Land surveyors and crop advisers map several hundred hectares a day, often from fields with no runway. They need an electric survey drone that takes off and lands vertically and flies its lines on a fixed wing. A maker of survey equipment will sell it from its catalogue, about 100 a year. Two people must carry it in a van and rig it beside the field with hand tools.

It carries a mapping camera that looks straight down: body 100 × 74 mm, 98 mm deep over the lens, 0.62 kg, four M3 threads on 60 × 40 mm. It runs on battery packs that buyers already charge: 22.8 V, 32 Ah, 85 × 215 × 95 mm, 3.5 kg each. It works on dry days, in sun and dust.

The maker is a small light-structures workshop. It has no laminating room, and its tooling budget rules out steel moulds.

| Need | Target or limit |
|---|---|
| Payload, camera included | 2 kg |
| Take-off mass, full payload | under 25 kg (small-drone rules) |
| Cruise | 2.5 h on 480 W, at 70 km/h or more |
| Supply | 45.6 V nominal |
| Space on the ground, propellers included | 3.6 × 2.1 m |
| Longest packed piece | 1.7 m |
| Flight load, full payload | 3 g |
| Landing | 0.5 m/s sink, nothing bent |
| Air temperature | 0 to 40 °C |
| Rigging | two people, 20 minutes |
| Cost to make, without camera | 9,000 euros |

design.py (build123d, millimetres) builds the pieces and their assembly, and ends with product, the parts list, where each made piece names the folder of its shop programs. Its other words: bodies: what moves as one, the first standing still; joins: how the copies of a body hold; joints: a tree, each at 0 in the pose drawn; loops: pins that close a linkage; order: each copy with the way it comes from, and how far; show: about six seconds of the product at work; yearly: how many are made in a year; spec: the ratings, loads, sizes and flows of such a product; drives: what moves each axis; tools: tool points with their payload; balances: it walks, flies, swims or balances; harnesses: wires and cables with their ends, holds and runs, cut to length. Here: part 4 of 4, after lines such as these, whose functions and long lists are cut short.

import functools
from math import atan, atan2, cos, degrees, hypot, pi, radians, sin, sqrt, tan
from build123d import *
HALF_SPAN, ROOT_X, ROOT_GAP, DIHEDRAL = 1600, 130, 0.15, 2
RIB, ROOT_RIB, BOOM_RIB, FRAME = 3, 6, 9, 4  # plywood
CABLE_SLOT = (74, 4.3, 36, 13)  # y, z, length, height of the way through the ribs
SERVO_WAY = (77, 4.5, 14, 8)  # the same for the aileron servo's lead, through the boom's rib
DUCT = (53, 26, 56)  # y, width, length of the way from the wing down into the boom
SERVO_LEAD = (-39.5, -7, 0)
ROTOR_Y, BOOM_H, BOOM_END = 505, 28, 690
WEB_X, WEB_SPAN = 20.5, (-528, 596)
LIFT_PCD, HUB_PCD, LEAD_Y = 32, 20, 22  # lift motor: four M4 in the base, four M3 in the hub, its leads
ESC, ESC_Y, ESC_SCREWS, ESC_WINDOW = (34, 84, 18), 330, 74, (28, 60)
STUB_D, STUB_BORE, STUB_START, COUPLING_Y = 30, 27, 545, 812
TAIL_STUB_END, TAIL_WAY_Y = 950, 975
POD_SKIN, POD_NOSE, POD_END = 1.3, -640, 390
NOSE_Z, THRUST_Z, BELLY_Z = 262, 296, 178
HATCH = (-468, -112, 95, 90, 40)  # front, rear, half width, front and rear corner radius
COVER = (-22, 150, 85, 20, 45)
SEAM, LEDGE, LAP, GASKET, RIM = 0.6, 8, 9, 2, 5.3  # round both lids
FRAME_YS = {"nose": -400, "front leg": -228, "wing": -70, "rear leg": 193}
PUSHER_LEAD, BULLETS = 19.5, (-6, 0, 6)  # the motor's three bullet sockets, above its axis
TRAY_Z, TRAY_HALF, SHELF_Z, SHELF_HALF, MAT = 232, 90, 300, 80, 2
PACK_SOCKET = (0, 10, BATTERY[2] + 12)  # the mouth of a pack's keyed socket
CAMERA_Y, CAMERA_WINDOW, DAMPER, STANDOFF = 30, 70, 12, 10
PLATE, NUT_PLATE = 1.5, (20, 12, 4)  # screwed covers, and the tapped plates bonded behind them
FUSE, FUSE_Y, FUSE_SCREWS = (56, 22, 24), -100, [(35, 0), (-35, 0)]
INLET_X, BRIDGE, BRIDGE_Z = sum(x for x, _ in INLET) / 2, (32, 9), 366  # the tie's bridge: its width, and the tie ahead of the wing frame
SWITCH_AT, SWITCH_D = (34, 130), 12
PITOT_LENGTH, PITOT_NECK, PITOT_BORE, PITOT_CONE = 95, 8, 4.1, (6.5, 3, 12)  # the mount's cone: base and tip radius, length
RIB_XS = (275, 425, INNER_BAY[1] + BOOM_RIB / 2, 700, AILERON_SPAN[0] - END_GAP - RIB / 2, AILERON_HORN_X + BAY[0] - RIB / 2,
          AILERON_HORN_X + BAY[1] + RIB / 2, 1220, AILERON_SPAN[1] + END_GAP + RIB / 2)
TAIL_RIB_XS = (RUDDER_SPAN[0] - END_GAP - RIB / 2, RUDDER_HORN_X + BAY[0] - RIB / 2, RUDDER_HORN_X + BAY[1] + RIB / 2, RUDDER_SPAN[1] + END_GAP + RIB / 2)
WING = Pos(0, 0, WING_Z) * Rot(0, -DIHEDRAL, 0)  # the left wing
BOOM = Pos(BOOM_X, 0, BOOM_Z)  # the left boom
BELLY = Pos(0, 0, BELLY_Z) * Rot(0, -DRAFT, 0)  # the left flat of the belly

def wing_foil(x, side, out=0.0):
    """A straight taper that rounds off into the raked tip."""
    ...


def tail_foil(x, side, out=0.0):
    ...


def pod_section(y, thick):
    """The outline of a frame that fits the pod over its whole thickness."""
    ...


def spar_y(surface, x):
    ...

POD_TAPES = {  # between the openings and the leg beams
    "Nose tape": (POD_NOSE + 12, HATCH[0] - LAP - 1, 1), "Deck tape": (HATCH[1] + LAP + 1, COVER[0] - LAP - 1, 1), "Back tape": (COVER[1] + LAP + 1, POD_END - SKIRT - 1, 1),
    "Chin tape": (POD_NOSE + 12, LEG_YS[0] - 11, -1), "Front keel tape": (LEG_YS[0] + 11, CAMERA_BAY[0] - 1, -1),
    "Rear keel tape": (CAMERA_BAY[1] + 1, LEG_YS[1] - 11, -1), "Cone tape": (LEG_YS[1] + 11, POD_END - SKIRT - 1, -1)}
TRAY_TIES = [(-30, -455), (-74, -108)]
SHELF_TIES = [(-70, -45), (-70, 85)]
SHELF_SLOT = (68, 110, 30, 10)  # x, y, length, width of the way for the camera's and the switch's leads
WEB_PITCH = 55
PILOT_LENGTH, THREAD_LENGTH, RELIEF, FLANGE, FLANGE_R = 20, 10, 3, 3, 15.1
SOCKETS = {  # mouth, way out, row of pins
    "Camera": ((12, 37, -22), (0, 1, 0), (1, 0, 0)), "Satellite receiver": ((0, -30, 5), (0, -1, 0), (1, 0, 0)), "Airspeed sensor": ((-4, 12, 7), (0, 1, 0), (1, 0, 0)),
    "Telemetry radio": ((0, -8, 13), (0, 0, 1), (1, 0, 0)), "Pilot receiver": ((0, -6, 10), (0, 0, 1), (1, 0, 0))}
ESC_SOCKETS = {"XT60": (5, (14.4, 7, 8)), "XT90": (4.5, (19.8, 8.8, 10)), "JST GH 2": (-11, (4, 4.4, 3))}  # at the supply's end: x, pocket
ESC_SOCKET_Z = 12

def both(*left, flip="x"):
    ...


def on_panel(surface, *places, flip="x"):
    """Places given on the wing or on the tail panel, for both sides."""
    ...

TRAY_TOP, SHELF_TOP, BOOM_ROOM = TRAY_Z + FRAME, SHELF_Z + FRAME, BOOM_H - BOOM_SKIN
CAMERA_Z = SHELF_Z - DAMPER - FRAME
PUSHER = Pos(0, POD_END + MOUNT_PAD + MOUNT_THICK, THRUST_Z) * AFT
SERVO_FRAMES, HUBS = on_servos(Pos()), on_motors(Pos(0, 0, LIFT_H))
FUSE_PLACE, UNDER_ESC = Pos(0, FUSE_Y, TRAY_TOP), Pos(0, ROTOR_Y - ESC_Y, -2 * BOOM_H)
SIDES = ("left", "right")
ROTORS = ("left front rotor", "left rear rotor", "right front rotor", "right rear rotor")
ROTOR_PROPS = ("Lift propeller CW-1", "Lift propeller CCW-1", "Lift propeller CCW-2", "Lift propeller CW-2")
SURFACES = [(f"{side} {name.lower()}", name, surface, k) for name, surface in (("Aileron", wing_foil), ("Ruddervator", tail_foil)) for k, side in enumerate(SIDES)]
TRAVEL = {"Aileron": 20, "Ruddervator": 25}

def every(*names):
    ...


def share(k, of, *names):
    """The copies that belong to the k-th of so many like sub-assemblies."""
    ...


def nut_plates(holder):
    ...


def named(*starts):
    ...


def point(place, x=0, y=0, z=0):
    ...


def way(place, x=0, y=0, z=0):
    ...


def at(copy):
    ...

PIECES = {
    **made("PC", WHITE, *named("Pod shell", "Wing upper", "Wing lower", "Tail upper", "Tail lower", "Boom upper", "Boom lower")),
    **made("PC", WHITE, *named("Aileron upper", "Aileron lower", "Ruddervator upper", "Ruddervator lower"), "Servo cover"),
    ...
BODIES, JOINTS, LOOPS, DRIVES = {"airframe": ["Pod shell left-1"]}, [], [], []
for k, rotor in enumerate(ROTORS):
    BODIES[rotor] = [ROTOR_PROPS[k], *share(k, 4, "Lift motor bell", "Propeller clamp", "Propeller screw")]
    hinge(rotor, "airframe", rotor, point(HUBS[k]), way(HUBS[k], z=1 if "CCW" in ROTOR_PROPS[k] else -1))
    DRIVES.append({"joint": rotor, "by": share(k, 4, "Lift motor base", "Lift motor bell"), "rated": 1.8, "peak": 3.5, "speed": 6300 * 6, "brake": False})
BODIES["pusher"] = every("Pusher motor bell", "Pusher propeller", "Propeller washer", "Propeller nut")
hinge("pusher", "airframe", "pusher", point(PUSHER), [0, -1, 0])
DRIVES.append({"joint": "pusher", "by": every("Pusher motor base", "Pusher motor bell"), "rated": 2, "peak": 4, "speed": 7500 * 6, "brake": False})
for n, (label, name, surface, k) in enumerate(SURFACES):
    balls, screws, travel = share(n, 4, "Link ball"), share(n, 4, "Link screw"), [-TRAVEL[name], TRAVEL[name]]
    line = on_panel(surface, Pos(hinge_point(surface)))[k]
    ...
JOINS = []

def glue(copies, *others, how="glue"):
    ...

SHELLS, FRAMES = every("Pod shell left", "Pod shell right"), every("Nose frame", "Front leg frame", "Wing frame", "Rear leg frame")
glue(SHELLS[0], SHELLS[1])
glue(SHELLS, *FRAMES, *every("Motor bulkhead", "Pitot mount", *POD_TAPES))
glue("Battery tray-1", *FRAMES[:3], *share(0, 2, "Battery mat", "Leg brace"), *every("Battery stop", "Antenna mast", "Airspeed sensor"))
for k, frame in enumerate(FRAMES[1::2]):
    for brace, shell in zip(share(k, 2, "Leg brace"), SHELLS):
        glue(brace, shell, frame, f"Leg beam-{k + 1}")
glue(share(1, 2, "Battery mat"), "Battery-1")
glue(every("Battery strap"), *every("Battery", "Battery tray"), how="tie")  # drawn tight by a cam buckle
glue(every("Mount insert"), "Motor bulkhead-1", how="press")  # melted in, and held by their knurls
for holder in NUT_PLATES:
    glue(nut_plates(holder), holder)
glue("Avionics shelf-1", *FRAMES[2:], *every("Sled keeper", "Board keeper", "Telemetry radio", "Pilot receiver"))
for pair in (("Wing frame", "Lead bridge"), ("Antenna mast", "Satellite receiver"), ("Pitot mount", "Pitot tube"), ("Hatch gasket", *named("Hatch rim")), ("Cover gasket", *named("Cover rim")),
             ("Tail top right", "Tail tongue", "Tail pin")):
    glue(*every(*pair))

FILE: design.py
for k, side in enumerate(SIDES):
    own = lambda *names: share(k, 2, *names)
    wing, tail, boom = every(f"Wing upper skin {side}", f"Wing lower skin {side}"), every(f"Tail upper skin {side}", f"Tail lower skin {side}"), own("Boom upper shell", "Boom lower shell")
    for bush, rim in zip(every("Knob insert")[k::2], every(f"Hatch rim {side}", f"Cover rim {side}")):
        glue(rim, SHELLS[k])
        glue(bush, rim, how="press")  # melted in, and held by its knurl
    glue(own("Pod root rib"), SHELLS[k], *every("Wing frame", "Pod main sleeve", "Pod rear sleeve"))
    for halves in (wing, tail, boom):
        glue(*halves)
    posts, root_block, (lower, upper, outer) = every(f"Front post {side}", f"Rear post {side}"), f"Inner sleeve block {side}-1", own("Stringer")
    glue(wing, *own("Wing root rib", "Aileron hinge spar", "Inner rear spar", "Outer rear spar", *named("Wing rib", "Nose rib")), *posts, f"Wing tape {side}-1")
    for cap, skin in zip(own("Upper spar cap", "Lower spar cap"), wing):
        glue(cap, skin, *own("Wing spar"))
    glue(wing[0], upper, outer)
    glue(wing[1], lower)
    glue([upper, lower, *own("Torque tube", "Inner rear spar")], *own("Wing rib 1", "Wing rib 2"))
    glue([outer, *own("Outer rear spar")], *own("Wing rib 4", "Wing rib 5"))
    glue(*own("Inner rear spar", "Wing root rib"))
    glue(*own("Outer rear spar", "Wing rib 3"))
    glue(root_block, *own("Torque tube", "Rear sleeve"))
    glue(posts[1], *own("Torque tube", "Wing rib 3", "Inner rear spar"))
    for pair in zip(own("Front bolt bush", "Rear bolt bush"), posts):
        glue(*pair)
    glue(own("Wing spar"), *own(*named("Wing rib", "Nose rib")), *posts)
    glue(own("Main sleeve"), *own("Wing root rib", "Wing rib 1", "Wing rib 2", "Main sleeve stop"))
    glue(root_block, *wing, *own("Wing spar", "Main sleeve", "Wing root rib"))
    glue(f"Outer sleeve block {side}-1", *wing, *own("Wing spar", "Main sleeve", "Wing rib 2"))
    glue(own("Rear sleeve"), *own("Wing root rib", "Wing rib 1", "Rear sleeve stop"))
    glue(*own("Root tee nut", "Wing root rib"))
    glue(boom, *own("Boom web", "Stub socket", "Boom tape"))
    glue(boom[0], *own("Motor seat", "Bolt block"), *own("Motor wedge")[:2], f"Saddle {side}-1")
    for pair in zip(own("Motor seat"), own("Motor wedge")[2:]):
        glue(*pair)
    glue(own("Boom web"), *own("Motor seat", "Bolt block", "Stub socket"))
    for pair in zip(own("Boom tee nut"), own("Bolt block")):
        glue(*pair)
    glue(*own("Boom stub", "Stub socket", "Coupling socket"))
    glue(*own("Tail stub", "Tail root", "Coupling spigot"))
    glue(tail, *own("Tail spar", "Tail root", "Tail tape", "Ruddervator hinge spar", *named("Tail rib")), f"Tail top {side}-1")
    glue(own("Tail spar"), *own("Tail root", *named("Tail rib")), f"Tail top {side}-1")
FRAME_COPIES = ("Servo frame A-1", "Servo frame B-1", "Servo frame B-2", "Servo frame A-2")
for n, (label, name, surface, k) in enumerate(SURFACES):
    own, ribs = lambda *parts: share(k, 2, *(f"{name} {part}" for part in parts)), ("Wing rib 6", "Wing rib 7") if surface is wing_foil else ("Tail rib 2", "Tail rib 3")
    glue(own("upper skin", "lower skin"), *own("spar", "rib", "horn"))
    glue(own("hinge"), *own("upper skin"), f"{ribs[0][:4]} upper skin {SIDES[k]}-1")
    glue(FRAME_COPIES[n], *share(k, 2, *ribs))


# ---------------------------------------------------------------- order of assembly
UP, BELOW, BEHIND, AHEAD, LEFT, RIGHT = [0, 0, 1], [0, 0, -1], [0, 1, 0], [0, -1, 0], [1, 0, 0], [-1, 0, 0]


def put(copies, source=None, travel=40, **more):
    return {"put": [copies] if isinstance(copies, str) else list(copies), **({"from": source, "travel": travel} if source else {}), **more}


def screw_in(copies, travel=20):
    return put(copies, way(at(copies[0]), z=1), travel)


def group(name, steps, source=None, travel=40, **more):
    return [{"group": name, "steps": steps}, put(f"@{name}", source, travel, **more)]


def control_steps(n):
    """Servo, cover, control surface, hinge and pushrod, into a closed panel."""
    label, name, surface, k = SURFACES[n]
    own, flap = lambda *names: share(n, 4, *names), lambda *parts: share(k, 2, *(f"{name} {part}" for part in parts))
    up, down, outward = way(on_panel(surface, Pos())[k], z=1), way(SERVO_FRAMES[n], z=-1), way(at(own("Arm screw")[0]), z=1)
    links = [put(copies, way(at(link[0]), y=-1), 12) for nut, *link in zip(own("Rod nut"), own("Link socket"), own("Link ball")) for copies in (nut, link)]
    return [*group(f"{label} servo", [put(own("Servo case", "Servo output")), put(own("Servo arm"), outward, 10), screw_in(own("Arm screw"))], down),
            screw_in(own("Servo screw")), put(own("Servo cover"), down), screw_in(own("Servo cover screw")),
            *group(label, [put(flap("upper skin")), *(put(flap(*parts), down) for parts in (("spar",), ("rib", "horn"))), put(flap("lower skin"), path=[[2 * v for v in down], way(at(flap("lower skin")[0]), y=70)])], BEHIND, 90),
            put(flap("hinge"), up),
            *group(f"{label} rod", [put(own("Pushrod")), *links], outward, 10), screw_in(own("Link screw"), 10)]


def wing_steps(k):
    """The sleeves cure on two mandrels at the joiners' spacing, so the glue takes up the ribs' scatter."""
    side, own, up, inward = SIDES[k], lambda *names: share(k, 2, *names), way(both(WING)[k], z=1), (RIGHT, LEFT)[k]
    sleeve = lambda name: group(f"{side} {name.lower()} sleeve", [put(own(f"{name} sleeve")), put(own(f"{name} sleeve stop"), (LEFT, RIGHT)[k], 10)], inward, 320)
    frame = [put(own("Wing spar")), put(own("Upper spar cap"), up), put(own("Lower spar cap"), [-v for v in up]), put(own(*named("Wing rib")), BEHIND), put(own(*named("Nose rib")), AHEAD),
             *(put(copy, way(at(copy), z=-1)) for copy in own("Stringer"))]
    return [put(f"Wing lower skin {side}-1"), put(f"Wing tape {side}-1", up), *group(f"{side} wing frame", frame, up, 60),
            put(every(f"Inner sleeve block {side}", f"Outer sleeve block {side}", f"Front post {side}", f"Rear post {side}"), up, 60),
            put(own("Aileron hinge spar", "Inner rear spar", "Outer rear spar"), up, 60), put(own("Torque tube"), way(at(own("Torque tube")[0]), z=1), 430),
            *group(f"{side} root rib", [put(own("Wing root rib")), put(own("Root tee nut"), way(at(own("Root tee nut")[0]), z=-1), 10)], up, 60),
            *sleeve("Main"), *sleeve("Rear"), put(FRAME_COPIES[k], up, 60),
            put(f"Wing upper skin {side}-1", up, 60), put(own("Front bolt bush", "Rear bolt bush"), UP, 60), *control_steps(k)]


def controller_steps(n):
    plate, unit = every("Controller plate", "Controller sled")[n], every("Lift controller", "Pusher controller")[n]
    return [put(plate), put(unit, UP), screw_in(share(n, 5, "Controller screw"))]


def boom_steps(k):
    side, own = SIDES[k], lambda *names: share(k, 2, *names)
    return [put(own("Boom upper shell")), put(own("Motor seat", "Bolt block", "Stub socket"), BELOW), put(own("Boom tee nut") + own("Motor wedge")[2:], BELOW), put(own("Boom tape"), BELOW), put(own("Boom web"), BELOW, 60),
            *group(f"{side} boom floor", [put(own("Boom lower shell")), put(nut_plates(*own("Boom lower shell")), UP)], BELOW, 60),
            put(own("Boom stub"), BEHIND, 160), put(own("Coupling socket"), BEHIND), put([f"Saddle {side}-1", *own("Motor wedge")[:2]], UP),
            *(put(share(2 * k + end, 4, "Lift motor base", "Lift motor bell"), UP) for end in (0, 1)), screw_in(own("Lift motor screw"), 70),
            *(step for n in (2 * k, 2 * k + 1) for step in group(f"controller {n + 1}", controller_steps(n), BELOW)), screw_in(own("Plate screw"))]


def tail_steps(k):
    side, own, place = SIDES[k], lambda *names: share(k, 2, *names), on_panel(tail_foil, Pos())[k]
    up = way(place, z=1)
    spar = at(own("Tail spar")[0])
    frame = [put(own("Tail spar")), put(own(*named("Tail rib")), BEHIND), put(own("Tail root"), way(spar, -1)), put(f"Tail top {side}-1", way(spar, 1))]
    return [put(f"Tail lower skin {side}-1"), put(own("Tail tape"), up), *group(f"{side} tail frame", frame, up), put(own("Ruddervator hinge spar"), up),
            put(FRAME_COPIES[2 + k], up), put(f"Tail upper skin {side}-1", up),
            *group(f"{side} tail coupling", [put(own("Coupling spigot")), put(own("Coupling seal"), BEHIND, 60), put(own("Coupling ring"), BEHIND, 60), put(own("Tail stub"), BEHIND)], AHEAD, 70), *control_steps(2 + k)]


def shell_steps(k):
    side, inward = SIDES[k], (RIGHT, LEFT)[k]
    rims = zip((f"Hatch rim {side}", f"Cover rim {side}"), every("Knob insert")[k::2])
    return [put(SHELLS[k]), put(nut_plates(SHELLS[k]), path=[[0, 0, 10], [120 * v for v in inward]]),
            put(share(k, 2, "Pod root rib"), inward, 140), *(step for rim, bush in rims for step in group(rim.lower(), [put(f"{rim}-1"), screw_in([bush])], inward, 120))]


def lid_step(copy, lid):
    """Hooked in by its tongue, then swung down."""
    edge, sense, rise = (lid[0], 1, 1.5) if lid is HATCH else (lid[1], -1, 0.8)
    pivot = edge + sense * LEDGE
    z = pod_section(pivot, 0.1).bounding_box().max.Y + POD_SKIN - RIM
    return put(copy, path=[[0, sense * 6, rise], [0, 0, 90]], turn={"at": [0, pivot, z], "axis": [sense, 0, 0], "angle": 3})


CHASSIS = [
    put("Avionics shelf-1"), put("Wing frame-1", AHEAD), put("Rear leg frame-1", BEHIND, 130),
    put(nut_plates("Avionics shelf-1"), BELOW), put(every("Sled keeper", "Board keeper"), UP), put("Lead bridge-1", AHEAD),
    *group("sled", controller_steps(4), path=[[0, -10, 0], [0, 0, 4], [0, -110, 0], [0, 0, 110]]), screw_in(every("Sled screw")),
    put(every("Standoff", "Telemetry radio", "Pilot receiver", "Autopilot damper"), UP), screw_in(every("Shelf screw")),
    put(every("Damper"), BELOW), screw_in(share(0, 2, "Damper screw")),
    put("Power board-1", path=[[0, 6, 0], [0, 0, 110]]), put("Autopilot board-1", UP), screw_in(every("Board screw")),
    put("Battery tray-1", AHEAD), put(FRAMES[:2], BELOW, 130),
    put(every("Leg brace"), BELOW), put(every("Leg beam"), BELOW), screw_in(share(0, 2, "Beam screw")), screw_in(share(1, 2, "Beam screw")),
    put([*share(0, 2, "Battery mat"), *every("Battery stop", "Antenna mast", "Airspeed sensor")], UP), put("Satellite receiver-1", UP),
    put(nut_plates("Battery tray-1"), BELOW), put("Main fuse-1", UP), screw_in(every("Fuse screw"))]
PUSHER_UNIT = [put(every("Pusher motor base", "Pusher motor bell")), put("Cross mount-1", AHEAD), screw_in(every("Pusher motor screw"))]

ORDER = [
    *shell_steps(0), put(every(*POD_TAPES), RIGHT), put("Safety switch-1", way(BELLY, z=-1)), screw_in(["Switch nut-1"]),
    *group("chassis", CHASSIS, RIGHT, 260), *group("bulkhead", [put("Motor bulkhead-1"), screw_in(every("Mount insert"))], RIGHT, 110),
    *group("pitot", [put("Pitot mount-1"), put("Pitot tube-1", BEHIND, 90)], RIGHT),
    *group("right shell", shell_steps(1), RIGHT, 150),
    put(every("Pod main sleeve", "Pod rear sleeve"), LEFT, 280),  # they cure on the same two mandrels as the wings' sleeves
    put(every("Hatch gasket", "Cover gasket"), UP), put(every("Leg"), BELOW), *(screw_in(share(k, 2, "Leg screw"), 25) for k in (0, 1)),
    *group("pusher unit", PUSHER_UNIT, BEHIND), screw_in(every("Mount screw"), 90),
    *group("camera", [put("Camera plate-1"), put("Camera-1", BELOW), screw_in(every("Camera screw"))], BELOW, 130), screw_in(share(1, 2, "Damper screw"), 130),
    put("Camera cover-1", BELOW), *(screw_in(share(k, 2, "Belly screw")) for k in (0, 1)),
    put(every("Main joiner", "Rear joiner"), LEFT, 580),
    *(step for k, side in enumerate(SIDES) for step in (
        *group(f"{side} wing", wing_steps(k), (LEFT, RIGHT)[k], 320), put(share(k, 2, "Wing screw"), path=[way(at(f"Wing screw-{k + 1}"), z=80), [0, -60, 0], [0, 0, 80]]),
        *group(f"{side} boom", boom_steps(k), BELOW, 90), screw_in(share(k, 2, "Front boom bolt", "Rear boom bolt"), 65))),
    *group("tail", [*group("right tail half", [*tail_steps(1), put(every("Tail tongue", "Tail pin"), LEFT)]), *group("left tail half", tail_steps(0), LEFT), screw_in(["Tail screw-1"])], BEHIND),
    *(step for k in (0, 1) for step in (
        put(ROTOR_PROPS[2 * k:2 * k + 2], way(HUBS[2 * k], z=1)), put(share(k, 2, "Propeller clamp"), way(HUBS[2 * k], z=1)), screw_in(share(k, 2, "Propeller screw")))),
    *(put(f"{name}-1", BEHIND) for name in ("Pusher propeller", "Propeller washer", "Propeller nut")),
    *group("left pack", [put("Battery-1"), put(share(1, 2, "Battery mat"), RIGHT)], UP, 200), put("Battery-2", UP, 200), put(every("Battery strap"), in_place="threaded"),
    lid_step("Battery hatch-1", HATCH), lid_step("Avionics cover-1", COVER), put(every("Knob seal"), UP), screw_in(every("Lid knob"))]

# ---------------------------------------------------------------- electrics
# Rail        Source                                          Volts  Amps
# VBUS        two 6S packs in series, 150 A fuse between      45.6   72 in the hover, 112 in transition, 220 for seconds, 11 in cruise
# 4 x lift    VBUS, a slow fuse of 40 A each                  45.6   18 in the hover, 21 rated, 53 peak; phases 32 rated, 62 peak
# pusher      VBUS, two slow fuses of 25 A side by side       45.6   40 rated, 66 peak; phases 42 rated, 84 peak
# 4 x servo   a 5 A step-down converter a side                7.4    1 rated, 2.5 stalled; each servo fused at 3
# +12V        step-down converter, for the camera             12     0.5, fused at 1
# +5V         step-down converter, for the autopilot alone    5      0.3, fused at 1
# +5V_AUX     step-down converter, for radios and sensors     5      1.1, fused at 2; a resettable fuse at each port
# +3V3        linear regulator, by diodes from both 5 V rails 3.3    0.3
#
# Load                 Driver or input                        Cables
# 4 lift motors        a controller each, in the booms        wing power, boom power, motor leads; pulses by wing and boom signals
# pusher motor         controller on the avionics shelf       pusher power, pusher motor leads; pulses by pusher signal
# 2 aileron servos     power board J9, J10                    wing signals; pulses from autopilot J2 by the pulse cable
# 2 ruddervator servos power board J9, J10                    wing signals, boom signals, tail lead
# GNSS and compass     autopilot J4, CAN                      nose sensors
# airspeed sensor      autopilot J5, I2C                      nose sensors; pitot and static hose
# camera               autopilot J6, trigger and exposure     camera lead
# safety switch        autopilot J7; stops all motor pulses   switch lead
# radio, receiver      autopilot J8, J10; remote motor stop   radio lead, receiver lead
PACK_VOLTS, HOVER_AMPS = 45.6, 18
LIFT_AMPS, LIFT_PHASE_AMPS, PUSHER_AMPS, PUSHER_PHASE_AMPS = 21, 32, 40, 42  # at the drives' rated torque
RAIL_PINS = ("+5V", "+5V_AUX", "+5V_AUX", "+12V", "GND", "GND", "ISENSE", "VSENSE")
PULSE_PINS = ("GND", *(f"{name}_{side}" for side in "RL" for name in ("FRONT", "REAR", "AILERON", "RUDDER")), "GND")
# Only the camera's 12 V plug has five ways, so no other unit's lead fits it; its second way is empty
PORTS = {"gnss": ("J4", ("+5V_GNSS", "CANH", "CANL", "GND")), "airspeed": ("J5", ("+5V_AIR", "SCL", "SDA", "GND")), "camera": ("J6", ("+12V", None, "TRIGGER", "EXPOSURE", "GND")),
         "switch": ("J7", ("+3V3_SWITCH", "SAFETY", "ARMED", "GND")), "radio": ("J8", ("+5V_RADIO", "TX", "RX", "GND")), "pusher": ("J9", ("PUSHER", "GND")),
         "receiver": ("J10", ("+5V_RC", "SBUS", "GND"))}
HARNESSES = []


def wing_pins(side):
    return ("GND", f"REAR_{side}", f"FRONT_{side}", "GND", f"SERVO_R{side}", f"RUDDER_{side}", f"AILERON_{side}", f"SERVO_A{side}")


def harness(name, after, ends, runs, wires=(), holds=None, **more):
    HARNESSES.append({"name": name, "after": after, "ends": ends, "holds": holds or {}, "runs": runs, "wires": list(wires), **more})


def end_on(copy, by, where, out, row=LEFT, **more):
    return {"on": copy, **inline(by, where, out, row, **more)}


def inline(by, where, out, row=LEFT, **more):
    return {"by": by, "at": list(where), "out": list(out), "row": list(row), **more}


def on_board(board, ref, **more):
    return {"board": f"{board} board-1", "ref": ref, **more}


def tie(copy, place, z):
    return {"tie": copy, "at": [*place, z], "along": BEHIND}


def stuck(copy, where, direction, by="glue"):
    return {"by": by, "on": copy, "at": list(where), "along": list(direction)}


def wire(net, start, end, gauge, amps=0.02):
    colour = "black" if net == "GND" else "red" if net.startswith(("+", "SERVO", "VBUS", "BAT")) else "yellow" if net.startswith(("CANH", "SCL", "TX", "AILERON", "RUDDER")) else "white"
    return [net, start, end, f"AWG{gauge} silicone {colour}", amps if colour in ("black", "red") else 0.02]


def pin_to_pin(nets, start, end, gauge, amps):
    return [wire(net, f"{start}.{n}", f"{end}.{n}", gauge, amps) for n, net in enumerate(nets, 1) if net]


def supply(start, end, branch, gauge, amps):
    return pin_to_pin(("GND", f"VBUS{branch}"), start, end, gauge, amps)


def phases(motor, start, end, gauge, amps):
    return [[f"{motor} {phase}", f"{start}.{n}", f"{end}.{n}", f"AWG{gauge} silicone {colour}", amps] for n, (phase, colour) in enumerate(zip("UVW", ("yellow", "blue", "orange")), 1)]


def twisted(*via):
    return {"via": list(via), "cover": "twisted"}


def socket_of(name, by):
    place, (where, out, row) = at(f"{name}-1"), SOCKETS[name]
    return end_on(f"{name}-1", by, point(place, *where), way(place, *out), way(place, *row))


def esc_socket(copy, by):
    return end_on(copy, by, point(at(copy), ESC_SOCKETS[by][0], ESC[1] / 2, ESC_SOCKET_Z), way(at(copy), y=1), way(at(copy), 1))


def bullets(copy, where, out):
    """Three 4 mm gold bullet plugs."""
    return end_on(copy, "bullet", where, out, pitch=BULLETS[-1], amps=70, mm2=6)


def esc_bullets(copy):
    return bullets(copy, point(at(copy), 0, -ESC[1] / 2, ESC_SOCKET_Z), way(at(copy), y=-1))


def unit_lead(name, port, after, unit, via, amps, holds=None):
    ref, nets = PORTS[port]
    harness(name, after, {"pilot": on_board("Autopilot", ref, keyed="label"), "unit": unit}, [twisted("pilot", *via, "unit")], pin_to_pin(nets, "pilot", "unit", 26, amps), holds)


def pod_wiring():
    # Each pack has one keyed plug, whose AWG6 contacts are rated at 120 A; either pack may take either plug
    packs = {side: end_on(copy, "SB50", point(at(copy), *PACK_SOCKET), BEHIND, after="Battery strap-1", amps=120, keyed="interchangeable") for side, copy in zip(SIDES, every("Battery"))}
    fuse = {f"{side} fuse": end_on("Main fuse-1", "screw", point(FUSE_PLACE, sense * FUSE[0] / 2, 0, 15), (sense, 0, 0), BEHIND, amps=150, mm2=16) for side, sense in zip(SIDES, (1, -1))}
    harness("Battery leads", "Fuse screw-1", {"board": on_board("Power", "J1", out=UP), **packs, **fuse},
            [["board", 64, "tie"], *(run for side, sense in zip(SIDES, (1, -1)) for run in (["tie", 165, side], [side, 210, [sense * 62, -135, 330], [sense * 62, FUSE_Y, 275], f"{side} fuse"]))],
            [wire(*row, 6, 4 * HOVER_AMPS) for row in (("BAT+", "board.1", "right.1"), ("BAT_RIGHT", "right.2", "right fuse.1"), ("BAT_LEFT", "left fuse.1", "left.1"), ("GND", "left.2", "board.2"))],
            {"tie": tie("Lead bridge-1", (INLET_X, FRAME_YS["wing"] - BRIDGE[1]), BRIDGE_Z - 7.4)})
    for name, power, pilot, pins, amps in (("Rail cable", "J7", "J1", RAIL_PINS, 0.6), ("Pulse cable", "J8", "J2", PULSE_PINS, 0.4)):
        harness(name, "Board screw-1", {"power": on_board("Power", power), "pilot": on_board("Autopilot", pilot)}, [["power", 70, "pilot"]], pin_to_pin(pins, "power", "pilot", 28, amps))

    harness("Pusher power", "Power board-1", {"board": on_board("Power", "J6", out=UP), "esc": esc_socket("Pusher controller-1", "XT90")},
            [{"via": ["board", 86, [0, 25, 337], [0, 36, 341], [0, 47, 337], [0, 51, 326], [0, 56, 314], "shelf"], "dressed": True}, ["shelf", 78, "sled", 43, "esc"]],
            supply("board", "esc", 5, 10, PUSHER_AMPS),
            {"shelf": stuck("Avionics shelf-1", (0, 72, SHELF_TOP + 5.4), BEHIND, "tape"), "sled": stuck("Controller sled-1", (0, 148, SHELF_TOP + PLATE + 5.4), BEHIND, "tape")})
    unit_lead("Pusher signal", "pusher", "Board screw-1", esc_socket("Pusher controller-1", "JST GH 2"), [100], 0.02)
    # These leads reach 70 mm out through the bulkhead: the motor is plugged outside, and their slack goes back into the cone
    harness("Pusher motor leads", "@bulkhead", {"motor": bullets("Pusher motor base-1", point(PUSHER, 0, -PUSHER_LEAD), AHEAD), "esc": esc_bullets("Pusher controller-1")},
            [["esc", 150, [0, 343, 268], "motor"]], phases("pusher", "esc", "motor", 10, PUSHER_PHASE_AMPS))

    unit_lead("Radio lead", "radio", "Board screw-1", socket_of("Telemetry radio", "JST GH 4"), [58], 0.8)
    unit_lead("Receiver lead", "receiver", "Board screw-1", socket_of("Pilot receiver", "JST GH 3"), [62], 0.1)
    through_shelf = lambda y: {"slot": stuck("Avionics shelf-1", (SHELF_SLOT[0] - SHELF_SLOT[3] / 2 + 1.6, SHELF_SLOT[1] + y, SHELF_Z + FRAME / 2), BELOW)}
    # Its service loop lets the camera be plugged under the belly
    unit_lead("Camera lead", "camera", "@chassis", socket_of("Camera", "JST GH 5"), [48, "slot", 210, [60, 100, 225], [12, 110, 225]], 0.5, through_shelf(-6))
    unit_lead("Switch lead", "switch", "@chassis", end_on("Safety switch-1", "lead", point(BELLY, *SWITCH_AT, 18), way(BELLY, z=1), BEHIND), [48, "slot", 120], 0.02, through_shelf(6))
    nose = {"gnss": socket_of("Satellite receiver", "JST GH 4"), "airspeed": socket_of("Airspeed sensor", "JST GH 4")}
    harness("Nose sensors", "Satellite receiver-1", {**nose, **{f"{name} port": on_board("Autopilot", PORTS[name][0], keyed="label") for name in nose}},
            [twisted("gnss", 150, [-20, -485, 300], "nose"), twisted("airspeed", 42, "nose"),
             {"via": ["nose", 130, [-34, -384, TRAY_Z], "under", 120, "keel", 150, [-46, -140, 228], "tray", 118, [-72, -92, 280], [-70, -78, SHELF_TOP + 3], "front", 135, "rear"], "cover": "braid"},
             twisted("rear", 56, "gnss port"), twisted("rear", 64, "airspeed port")],
            [one for name in nose for one in pin_to_pin(PORTS[name][1], f"{name} port", name, 28, 0.2)],
            {"nose": tie("Battery tray-1", TRAY_TIES[0], TRAY_TOP + 2.5), "under": stuck("Battery tray-1", (-14, -336, TRAY_Z - 2.2), BEHIND, "tape"),
             "keel": stuck("Front leg frame-1", (0, FRAME_YS["front leg"], BELLY_Z + 20.5), BEHIND),
             "tray": tie("Battery tray-1", TRAY_TIES[1], TRAY_TOP + 2.5), "front": tie("Avionics shelf-1", SHELF_TIES[0], SHELF_TOP + 2.5), "rear": tie("Avionics shelf-1", SHELF_TIES[1], SHELF_TOP + 2.5)})

    probe = at("Pitot tube-1")
    for name, length, x, where, out in (("Pitot", 110, 4, (0, 0, -PITOT_LENGTH), (0, 0, -1)), ("Static", 130, -4, (0, -8, 10 - PITOT_LENGTH), (0, -1, 0))):
        harness(f"{name} hose", "@pitot", {"probe": end_on("Pitot tube-1", "fitting", point(probe, *where), way(probe, *out)),
                                           "sensor": end_on("Airspeed sensor-1", "fitting", point(at("Airspeed sensor-1"), x, -18, 9), AHEAD)},
                [["probe", length, "sensor"]], cables=[{"kind": "silicone hose", "d": 3.5, "from": "probe", "to": "sensor"}])

def side_wiring(k):
    """Wing, boom and tail half part at plugs: in the pod, in the saddle, and in the tail coupling."""
    side, letter, sense = SIDES[k].capitalize(), "LR"[k], (1, -1)[k]
    own = lambda name: share(k, 2, name)[0]
    here = lambda x, y, z: [sense * x, y, z]
    wing, boom = (lambda *p, frame=frame: here(*point(frame, *p)) for frame in (WING, BOOM))
    tail = lambda *p: point(on_panel(tail_foil, Pos(*p))[k])
    span, rigged = here(*way(WING, 1)), own("Wing screw")
    servo = lambda n: end_on(f"Servo case-{n + 1}", "JST PH 3", point(at(f"Servo case-{n + 1}"), *SERVO_LEAD), way(at(f"Servo case-{n + 1}"), -1), way(at(f"Servo case-{n + 1}"), y=1))
    in_duct = lambda by, y, out, **more: inline(by, boom(3.9 - DUCT[1] / 2, y, BOOM_H), out, BEHIND, **more)
    in_ribs = lambda y, d: {name: stuck(own(rib), wing(x, y, CABLE_SLOT[1] - CABLE_SLOT[3] / 2 + d / 2), span)
                            for name, rib, x in (("root", "Wing root rib", ROOT_X + ROOT_RIB / 2), ("rib 1", "Wing rib 1", RIB_XS[0]), ("rib 2", "Wing rib 2", RIB_XS[1]))}
    signal_y, in_coupling = DUCT[0] + 17, boom(0, COUPLING_Y - PILOT_LENGTH, -5.5)

    ground, rear, front, _, power, rudder, aileron, aileron_power = wing_pins(letter)
    outer = {f"rib {n}": stuck(own(f"Wing rib {n}"), wing(RIB_XS[n - 1], spar_y(wing_foil, RIB_XS[n - 1]) + 53, -1.8), span) for n in (4, 5)}
    outer["rib 3"] = stuck(own("Wing rib 3"), wing(RIB_XS[2], SERVO_WAY[0], SERVO_WAY[1] - SERVO_WAY[3] / 2 + 1.7), span)
    harness(f"{side} wing signals", FRAME_COPIES[k],
            {"pod": on_board("Power", f"J{9 + k}", after=rigged, keyed="label"), "splice": {"by": "splice", "at": wing(RIB_XS[1] + 40, 82, 4.3), "along": span}, "servo": servo(k),
             "boom": in_duct("Micro-Fit 2x3", signal_y, UP, mates=f"{side} boom signals.wing")},
            [twisted("pod", 122, "root", 143, "rib 1", 151, "rib 2", 43, "splice"), ["splice", 105, "boom"], twisted("splice", 90, "rib 3", 168, "rib 4", 149, "rib 5", 135, "servo")],
            [wire(ground, "pod.4", "servo.1", 24, 1), wire(aileron_power, "pod.8", "servo.2", 24, 1), wire(aileron, "pod.7", "servo.3", 26),
             wire(ground, "pod.1", "splice.1", 24, 1), wire(ground, "splice.1", "boom.1", 24, 1), wire(power, "pod.5", "boom.2", 24, 1), wire(rudder, "pod.6", "boom.3", 26),
             wire(ground, "splice.1", "boom.4", 26), wire(front, "pod.3", "boom.5", 26), wire(rear, "pod.2", "boom.6", 26)], in_ribs(CABLE_SLOT[0] + 9, 4.6) | outer)

    # The power leads lie along the boom's outer web, the signals along its inner one
    outer_web, inner_web = share(k, 2, "Boom web")
    on_web = lambda web, y, d: stuck(web, boom((WEB_X - RIB / 2 - d / 2) * (1 if web == outer_web else -1), y, 8), BEHIND, "tape")
    esc = lambda end, by: esc_socket(f"Lift controller-{2 * k + 1 + (end > 0)}", by)
    ends = {"front": -1, "rear": 1}
    harness(f"{side} boom signals", outer_web,
            {"wing": in_duct("Micro-Fit 2x3", signal_y, BELOW, on=own("Boom upper shell")), **{name: esc(end, "JST GH 2") for name, end in ends.items()},
             "tail": inline("SL 3", in_coupling, AHEAD, mates=f"{side} tail lead.boom")},
            [twisted("wing", 185, boom(-12, 38, -12), "web 1", 114, "web 2", 125, "front"), twisted("wing", 108, "web 3", 58, "web 4"), twisted("web 4", 125, "rear"),
             twisted("web 4", 113, "web 5", 113, "web 6", 85, "web 7", 343, "tail")],
            [wire(front, "wing.5", "front.1", 26), wire(ground, "wing.4", "front.2", 26), wire(rear, "wing.6", "rear.1", 26), wire(ground, "wing.4", "rear.2", 26),
             *pin_to_pin((ground, power, rudder), "wing", "tail", 22, 1)],
            {f"web {n}": on_web(inner_web, WEB_PITCH * bay, 4.2) for n, bay in enumerate((-1.5, -3.5, 2.5, 3.5, 5.5, 7.5, 9), 1)})
    harness(f"{side} tail lead", FRAME_COPIES[2 + k],
            {"boom": end_on(own("Coupling spigot"), "SL 3", in_coupling, BEHIND, after=f"@{SIDES[k]} tail coupling"), "servo": servo(2 + k)},
            [twisted("boom", 205, boom(0, TAIL_STUB_END, 0), "rib", 86, "servo")], pin_to_pin((ground, power, rudder), "boom", "servo", 24, 1),
            {"rib": stuck(own("Tail rib 1"), tail(TAIL_RIB_XS[0], TAIL_WAY_Y, -2.3), way(on_panel(tail_foil, Pos())[k], 1))})

    for n, (name, end) in enumerate(ends.items(), 2 * k + 1):
        power_y, bays = DUCT[0] - 6 + 8.2 * end, (2.5, 3.5) if end > 0 else (-0.5, -1.5, -3.5)
        along_web = [100, "web 1", 57, "web 2"] if end > 0 else [85, "web 1", 57, "web 2", 113, "web 3"]
        harness(f"{side} {name} wing power", FRAME_COPIES[k],
                {"pod": on_board("Power", f"J{1 + n}", after=rigged, keyed="label"), "boom": in_duct("XT60", power_y, UP, mates=f"{side} {name} boom power.wing", keyed="label")},
                [["pod", 148, "root", 143, "rib 1", 151, "rib 2", 140, "boom"]], supply("pod", "boom", n, 12, LIFT_AMPS), in_ribs(CABLE_SLOT[0] - 5 + 5 * end, 9.6))
        harness(f"{side} {name} boom power", outer_web, {"wing": in_duct("XT60", power_y, BELOW, on=own("Boom upper shell"), keyed="label"), "esc": esc(end, "XT60")},
                [["wing", *along_web, 118, "esc"]], supply("wing", "esc", n, 12, LIFT_AMPS), {f"web {i}": on_web(outer_web, WEB_PITCH * bay, 9.6) for i, bay in enumerate(bays, 1)})
        harness(f"{side} {name} motor leads", f"Lift motor base-{n}",
                {"motor": end_on(f"Lift motor base-{n}", "lead", point(at(f"Lift motor base-{n}"), 0, LEAD_Y), BELOW, pitch=5), "esc": esc_bullets(f"Lift controller-{n}")},
                [["motor", 151, "esc"]], phases(f"{SIDES[k]} {name}", "motor", "esc", 12, LIFT_PHASE_AMPS))


pod_wiring()
side_wiring(0)
side_wiring(1)


def flight(rotors, pusher, roll=0, pitch=0, yaw=0, seconds=1.0):
    aileron, rudder = TRAVEL.values()
    return {"move": {**dict.fromkeys(ROTORS, 360 * rotors), "pusher": 360 * pusher, "left aileron": aileron * roll, "right aileron": -aileron * roll,
                     "left ruddervator": rudder * (pitch + yaw), "right ruddervator": rudder * (pitch - yaw)}, "seconds": seconds, "steady": True}


product = {
    "name": "Fixed-wing VTOL survey drone",
    "yearly": 100,
    "pieces": PIECES,
    "bodies": BODIES,
    "joins": JOINS,
    "joints": JOINTS,
    "loops": LOOPS,
    "drives": DRIVES,
    "tools": [{"on": "Camera plate-1", "at": [0, CAMERA_Y, CAMERA_Z], "payload_kg": 2}],
    "balances": True,
    "harnesses": HARNESSES,
    "order": ORDER,
    "show": [flight(3, 0, seconds=1.5), flight(5, 2), flight(5.5, 3.5, roll=1, seconds=0.7), flight(5.5, 5, roll=-1, seconds=0.7),
             flight(5.5, 6.5, pitch=1, seconds=0.7), flight(5.5, 8, yaw=1, seconds=0.7), flight(5.5, 9.5, seconds=0.7)],
    "spec": {"size": [2 * HALF_SPAN, None, None], "grams": 18600, "volts": PACK_VOLTS, "watts": 480, "run_hours": 2.5, "loads": [{"on": "Camera plate-1", "newtons": 20, "way": BELOW, "at": [0, CAMERA_Y, CAMERA_Z]}]},
}
